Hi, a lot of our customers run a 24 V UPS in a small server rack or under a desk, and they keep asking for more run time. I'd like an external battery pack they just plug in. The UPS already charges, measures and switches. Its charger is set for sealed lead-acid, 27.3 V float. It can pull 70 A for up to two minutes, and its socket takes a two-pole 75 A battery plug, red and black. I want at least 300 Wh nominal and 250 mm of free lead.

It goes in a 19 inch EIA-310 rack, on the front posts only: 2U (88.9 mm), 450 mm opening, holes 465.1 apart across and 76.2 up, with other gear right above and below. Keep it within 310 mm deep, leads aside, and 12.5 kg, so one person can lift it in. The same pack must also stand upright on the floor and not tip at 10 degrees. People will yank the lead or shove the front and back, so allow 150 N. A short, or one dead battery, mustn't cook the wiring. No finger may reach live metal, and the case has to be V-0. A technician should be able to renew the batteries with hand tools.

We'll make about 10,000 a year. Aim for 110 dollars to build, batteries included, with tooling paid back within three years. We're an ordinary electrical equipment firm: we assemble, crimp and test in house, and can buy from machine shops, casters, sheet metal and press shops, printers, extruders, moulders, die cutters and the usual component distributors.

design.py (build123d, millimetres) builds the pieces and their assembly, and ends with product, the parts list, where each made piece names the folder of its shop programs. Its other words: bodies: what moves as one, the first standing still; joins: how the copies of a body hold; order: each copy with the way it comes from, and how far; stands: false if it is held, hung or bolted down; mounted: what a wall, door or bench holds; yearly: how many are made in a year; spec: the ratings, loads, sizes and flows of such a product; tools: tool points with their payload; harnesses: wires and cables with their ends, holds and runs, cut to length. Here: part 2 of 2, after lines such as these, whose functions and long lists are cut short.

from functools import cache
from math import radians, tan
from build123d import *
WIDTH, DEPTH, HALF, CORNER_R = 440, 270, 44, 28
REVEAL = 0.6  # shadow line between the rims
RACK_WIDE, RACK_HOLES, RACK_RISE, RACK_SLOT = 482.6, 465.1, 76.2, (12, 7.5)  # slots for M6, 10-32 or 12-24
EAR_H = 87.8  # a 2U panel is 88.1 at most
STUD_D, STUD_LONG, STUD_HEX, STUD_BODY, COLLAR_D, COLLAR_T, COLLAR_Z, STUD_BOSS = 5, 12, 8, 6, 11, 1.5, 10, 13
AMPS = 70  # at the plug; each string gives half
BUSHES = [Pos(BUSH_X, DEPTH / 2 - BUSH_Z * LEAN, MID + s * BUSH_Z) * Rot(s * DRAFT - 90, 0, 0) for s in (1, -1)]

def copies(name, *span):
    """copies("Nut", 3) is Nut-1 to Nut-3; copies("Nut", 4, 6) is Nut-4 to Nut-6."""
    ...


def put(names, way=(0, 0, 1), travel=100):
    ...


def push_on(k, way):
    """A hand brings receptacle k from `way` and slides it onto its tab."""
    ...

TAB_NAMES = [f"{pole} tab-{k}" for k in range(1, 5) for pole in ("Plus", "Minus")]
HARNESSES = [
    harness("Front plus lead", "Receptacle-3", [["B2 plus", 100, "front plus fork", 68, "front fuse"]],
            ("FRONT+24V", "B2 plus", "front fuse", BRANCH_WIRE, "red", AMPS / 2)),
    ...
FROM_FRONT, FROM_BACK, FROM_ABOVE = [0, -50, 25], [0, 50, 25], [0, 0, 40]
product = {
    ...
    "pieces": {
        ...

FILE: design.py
        "Stud": {"bought": "moulded-in collar stud M5 x 12, class 8.8", "material": "zinc steel", "finish": "zinc steel", "grams": 5,
                 "threads": [{"male": True, "d": STUD_D, "pitch": 0.8, "from": [0, 0, 0], "to": [0, 0, STUD_LONG]}]},
        "Conical washer": {"bought": "conical spring washer M5, DIN 6796, 5.3 x 11 x 1.2", "material": "spring steel", "finish": "zinc steel", "grams": 0.7},
        "Nut": {"bought": "ISO4032 M5"},
    },
    "bodies": {"case": ["Lower shell-1"]},
    "joins": [
        *[[name, "Lower shell-1", "press"] for name in copies("Insert", 6)],  # inserts are knurled and melted in
        *[[name, "Upper shell-1", "press"] for name in copies("Insert", 7, 12)],
        *[[name, "Upper shell-1", "glue"] for name in copies("Pad", 4)],
        *[[name, "Fuse base-1", "overmould"] for name in copies("Stud", 3)],
        *[[tab, f"Battery-{tab[-1]}", "glue"] for tab in TAB_NAMES],  # soldered to the cell posts and potted in epoxy
        *[[f"{pole} plug spring-1", f"{pole} plug housing-1", "press"] for pole in ("Red", "Black")],  # staked by the plug's maker
        *[[clip, tab, "press"] for clip, tab in zip(copies("Receptacle", 8), TAB_NAMES)],  # a spring grip that pulls off again
        *[[name, "Rear panel-1", "snap"] for name in copies("Strain relief bushing", 2)],
    ],
    "harnesses": HARNESSES,
    "order": [  # lugs, receptacles and the plug's contacts come crimped on their leads
        {"put": ["Lower shell-1"]},
        put(copies("Insert", 6), (0, 0, -1), 10),
        {"group": "fuse block", "steps": [{"put": copies("Stud", 3)}, put(["Fuse base-1"], (0, 0, -1), 30)]},  # moulded round the studs
        put(["@fuse block"], travel=50),
        put(copies("Base screw", 2)),
        *[put([f"Fuse strip-{k}", f"Fuse body-{k}"]) for k in (1, 2)],
        put(copies("Battery", 4) + TAB_NAMES, travel=80),
        push_on(3, FROM_FRONT), push_on(7, FROM_BACK), put(copies("Branch lug", 2)),  # the plus leads, while both panels are out
        push_on(4, FROM_FRONT), push_on(5, FROM_BACK),  # the jumpers' lower ends only, so that both strings stay open
        put(["Rear panel-1"], travel=80),
        put(["Output lug-1"]),  # the output leads are laid, and their bare contacts passed out through the panel's holes
        *[put([name], place.z_axis.direction, 20) for name, place in zip(copies("Strain relief bushing", 2), BUSHES)],  # closed round the leads with pliers
        put([f"{pole} plug {part}-1" for pole in ("Red", "Black") for part in ("housing", "contact", "spring")], (1, 0, 0), 20),  # the housings click onto the contacts
        put(copies("Conical washer", 3)),
        put(copies("Nut", 3)),
        put(["Fuse cover-1"]),
        put(copies("Cover screw", 2)),
        push_on(2, FROM_FRONT), push_on(6, FROM_ABOVE),  # the minus leads
        push_on(1, FROM_ABOVE), push_on(8, FROM_ABOVE),  # the jumpers' upper ends make the pack live, once all metal is covered
        put(["Front panel-1"], travel=80),
        {"group": "lid", "steps": [{"put": ["Upper shell-1"]}, put(copies("Insert", 7, 12), travel=10), put(copies("Pad", 4), (0, 0, -1), 50)]},
        put(["@lid"], travel=220),
        put(copies("Case screw", 8), travel=280),
        put(["Rack ear-1"], (1, 0, 0), 40),
        put(["Rack ear-2"], (-1, 0, 0), 40),
        put(copies("Ear screw", 4), (0, 0, -1), 30),
        put(copies("Ear screw", 5, 8), travel=30),
    ],
    "stands": False,
    "mounted": copies("Rack ear", 2),
    "spec": {
        "volts": 24, "amps": AMPS, "watts": 1680, "watts_lost": 150,  # nominal, at the peak current; less the loss, about 1500 W reach the plug for some three minutes
        "ka": 0.8, "cooling": "natural air", "ip": 20,
        "size": [RACK_WIDE, None, HALF + (REVEAL + EAR_H) / 2], "grams": 11030,
        "mates": [["Rack ear-1", "rack 19"], ["Rack ear-2", "rack 19"], ["Fuse strip-1", "strip fuse 30"], ["Fuse strip-2", "strip fuse 30"],
                  ["Fuse base-1", "strip holder 30"], ["Plus tab-1", "F2 tab 6.35"], ["Red plug housing-1", "battery plug 75 A"]],
        "swap": {"pull": [-1, 0, 0], "grip": "Red plug housing-1", "release": "pull", "live": True, "tools": False},
        "loads": [{"on": "Strain relief bushing-1", "newtons": 150, "way": [0, 1, 0]}],  # the whole pull on the plug, put on one of its two leads
    },
}
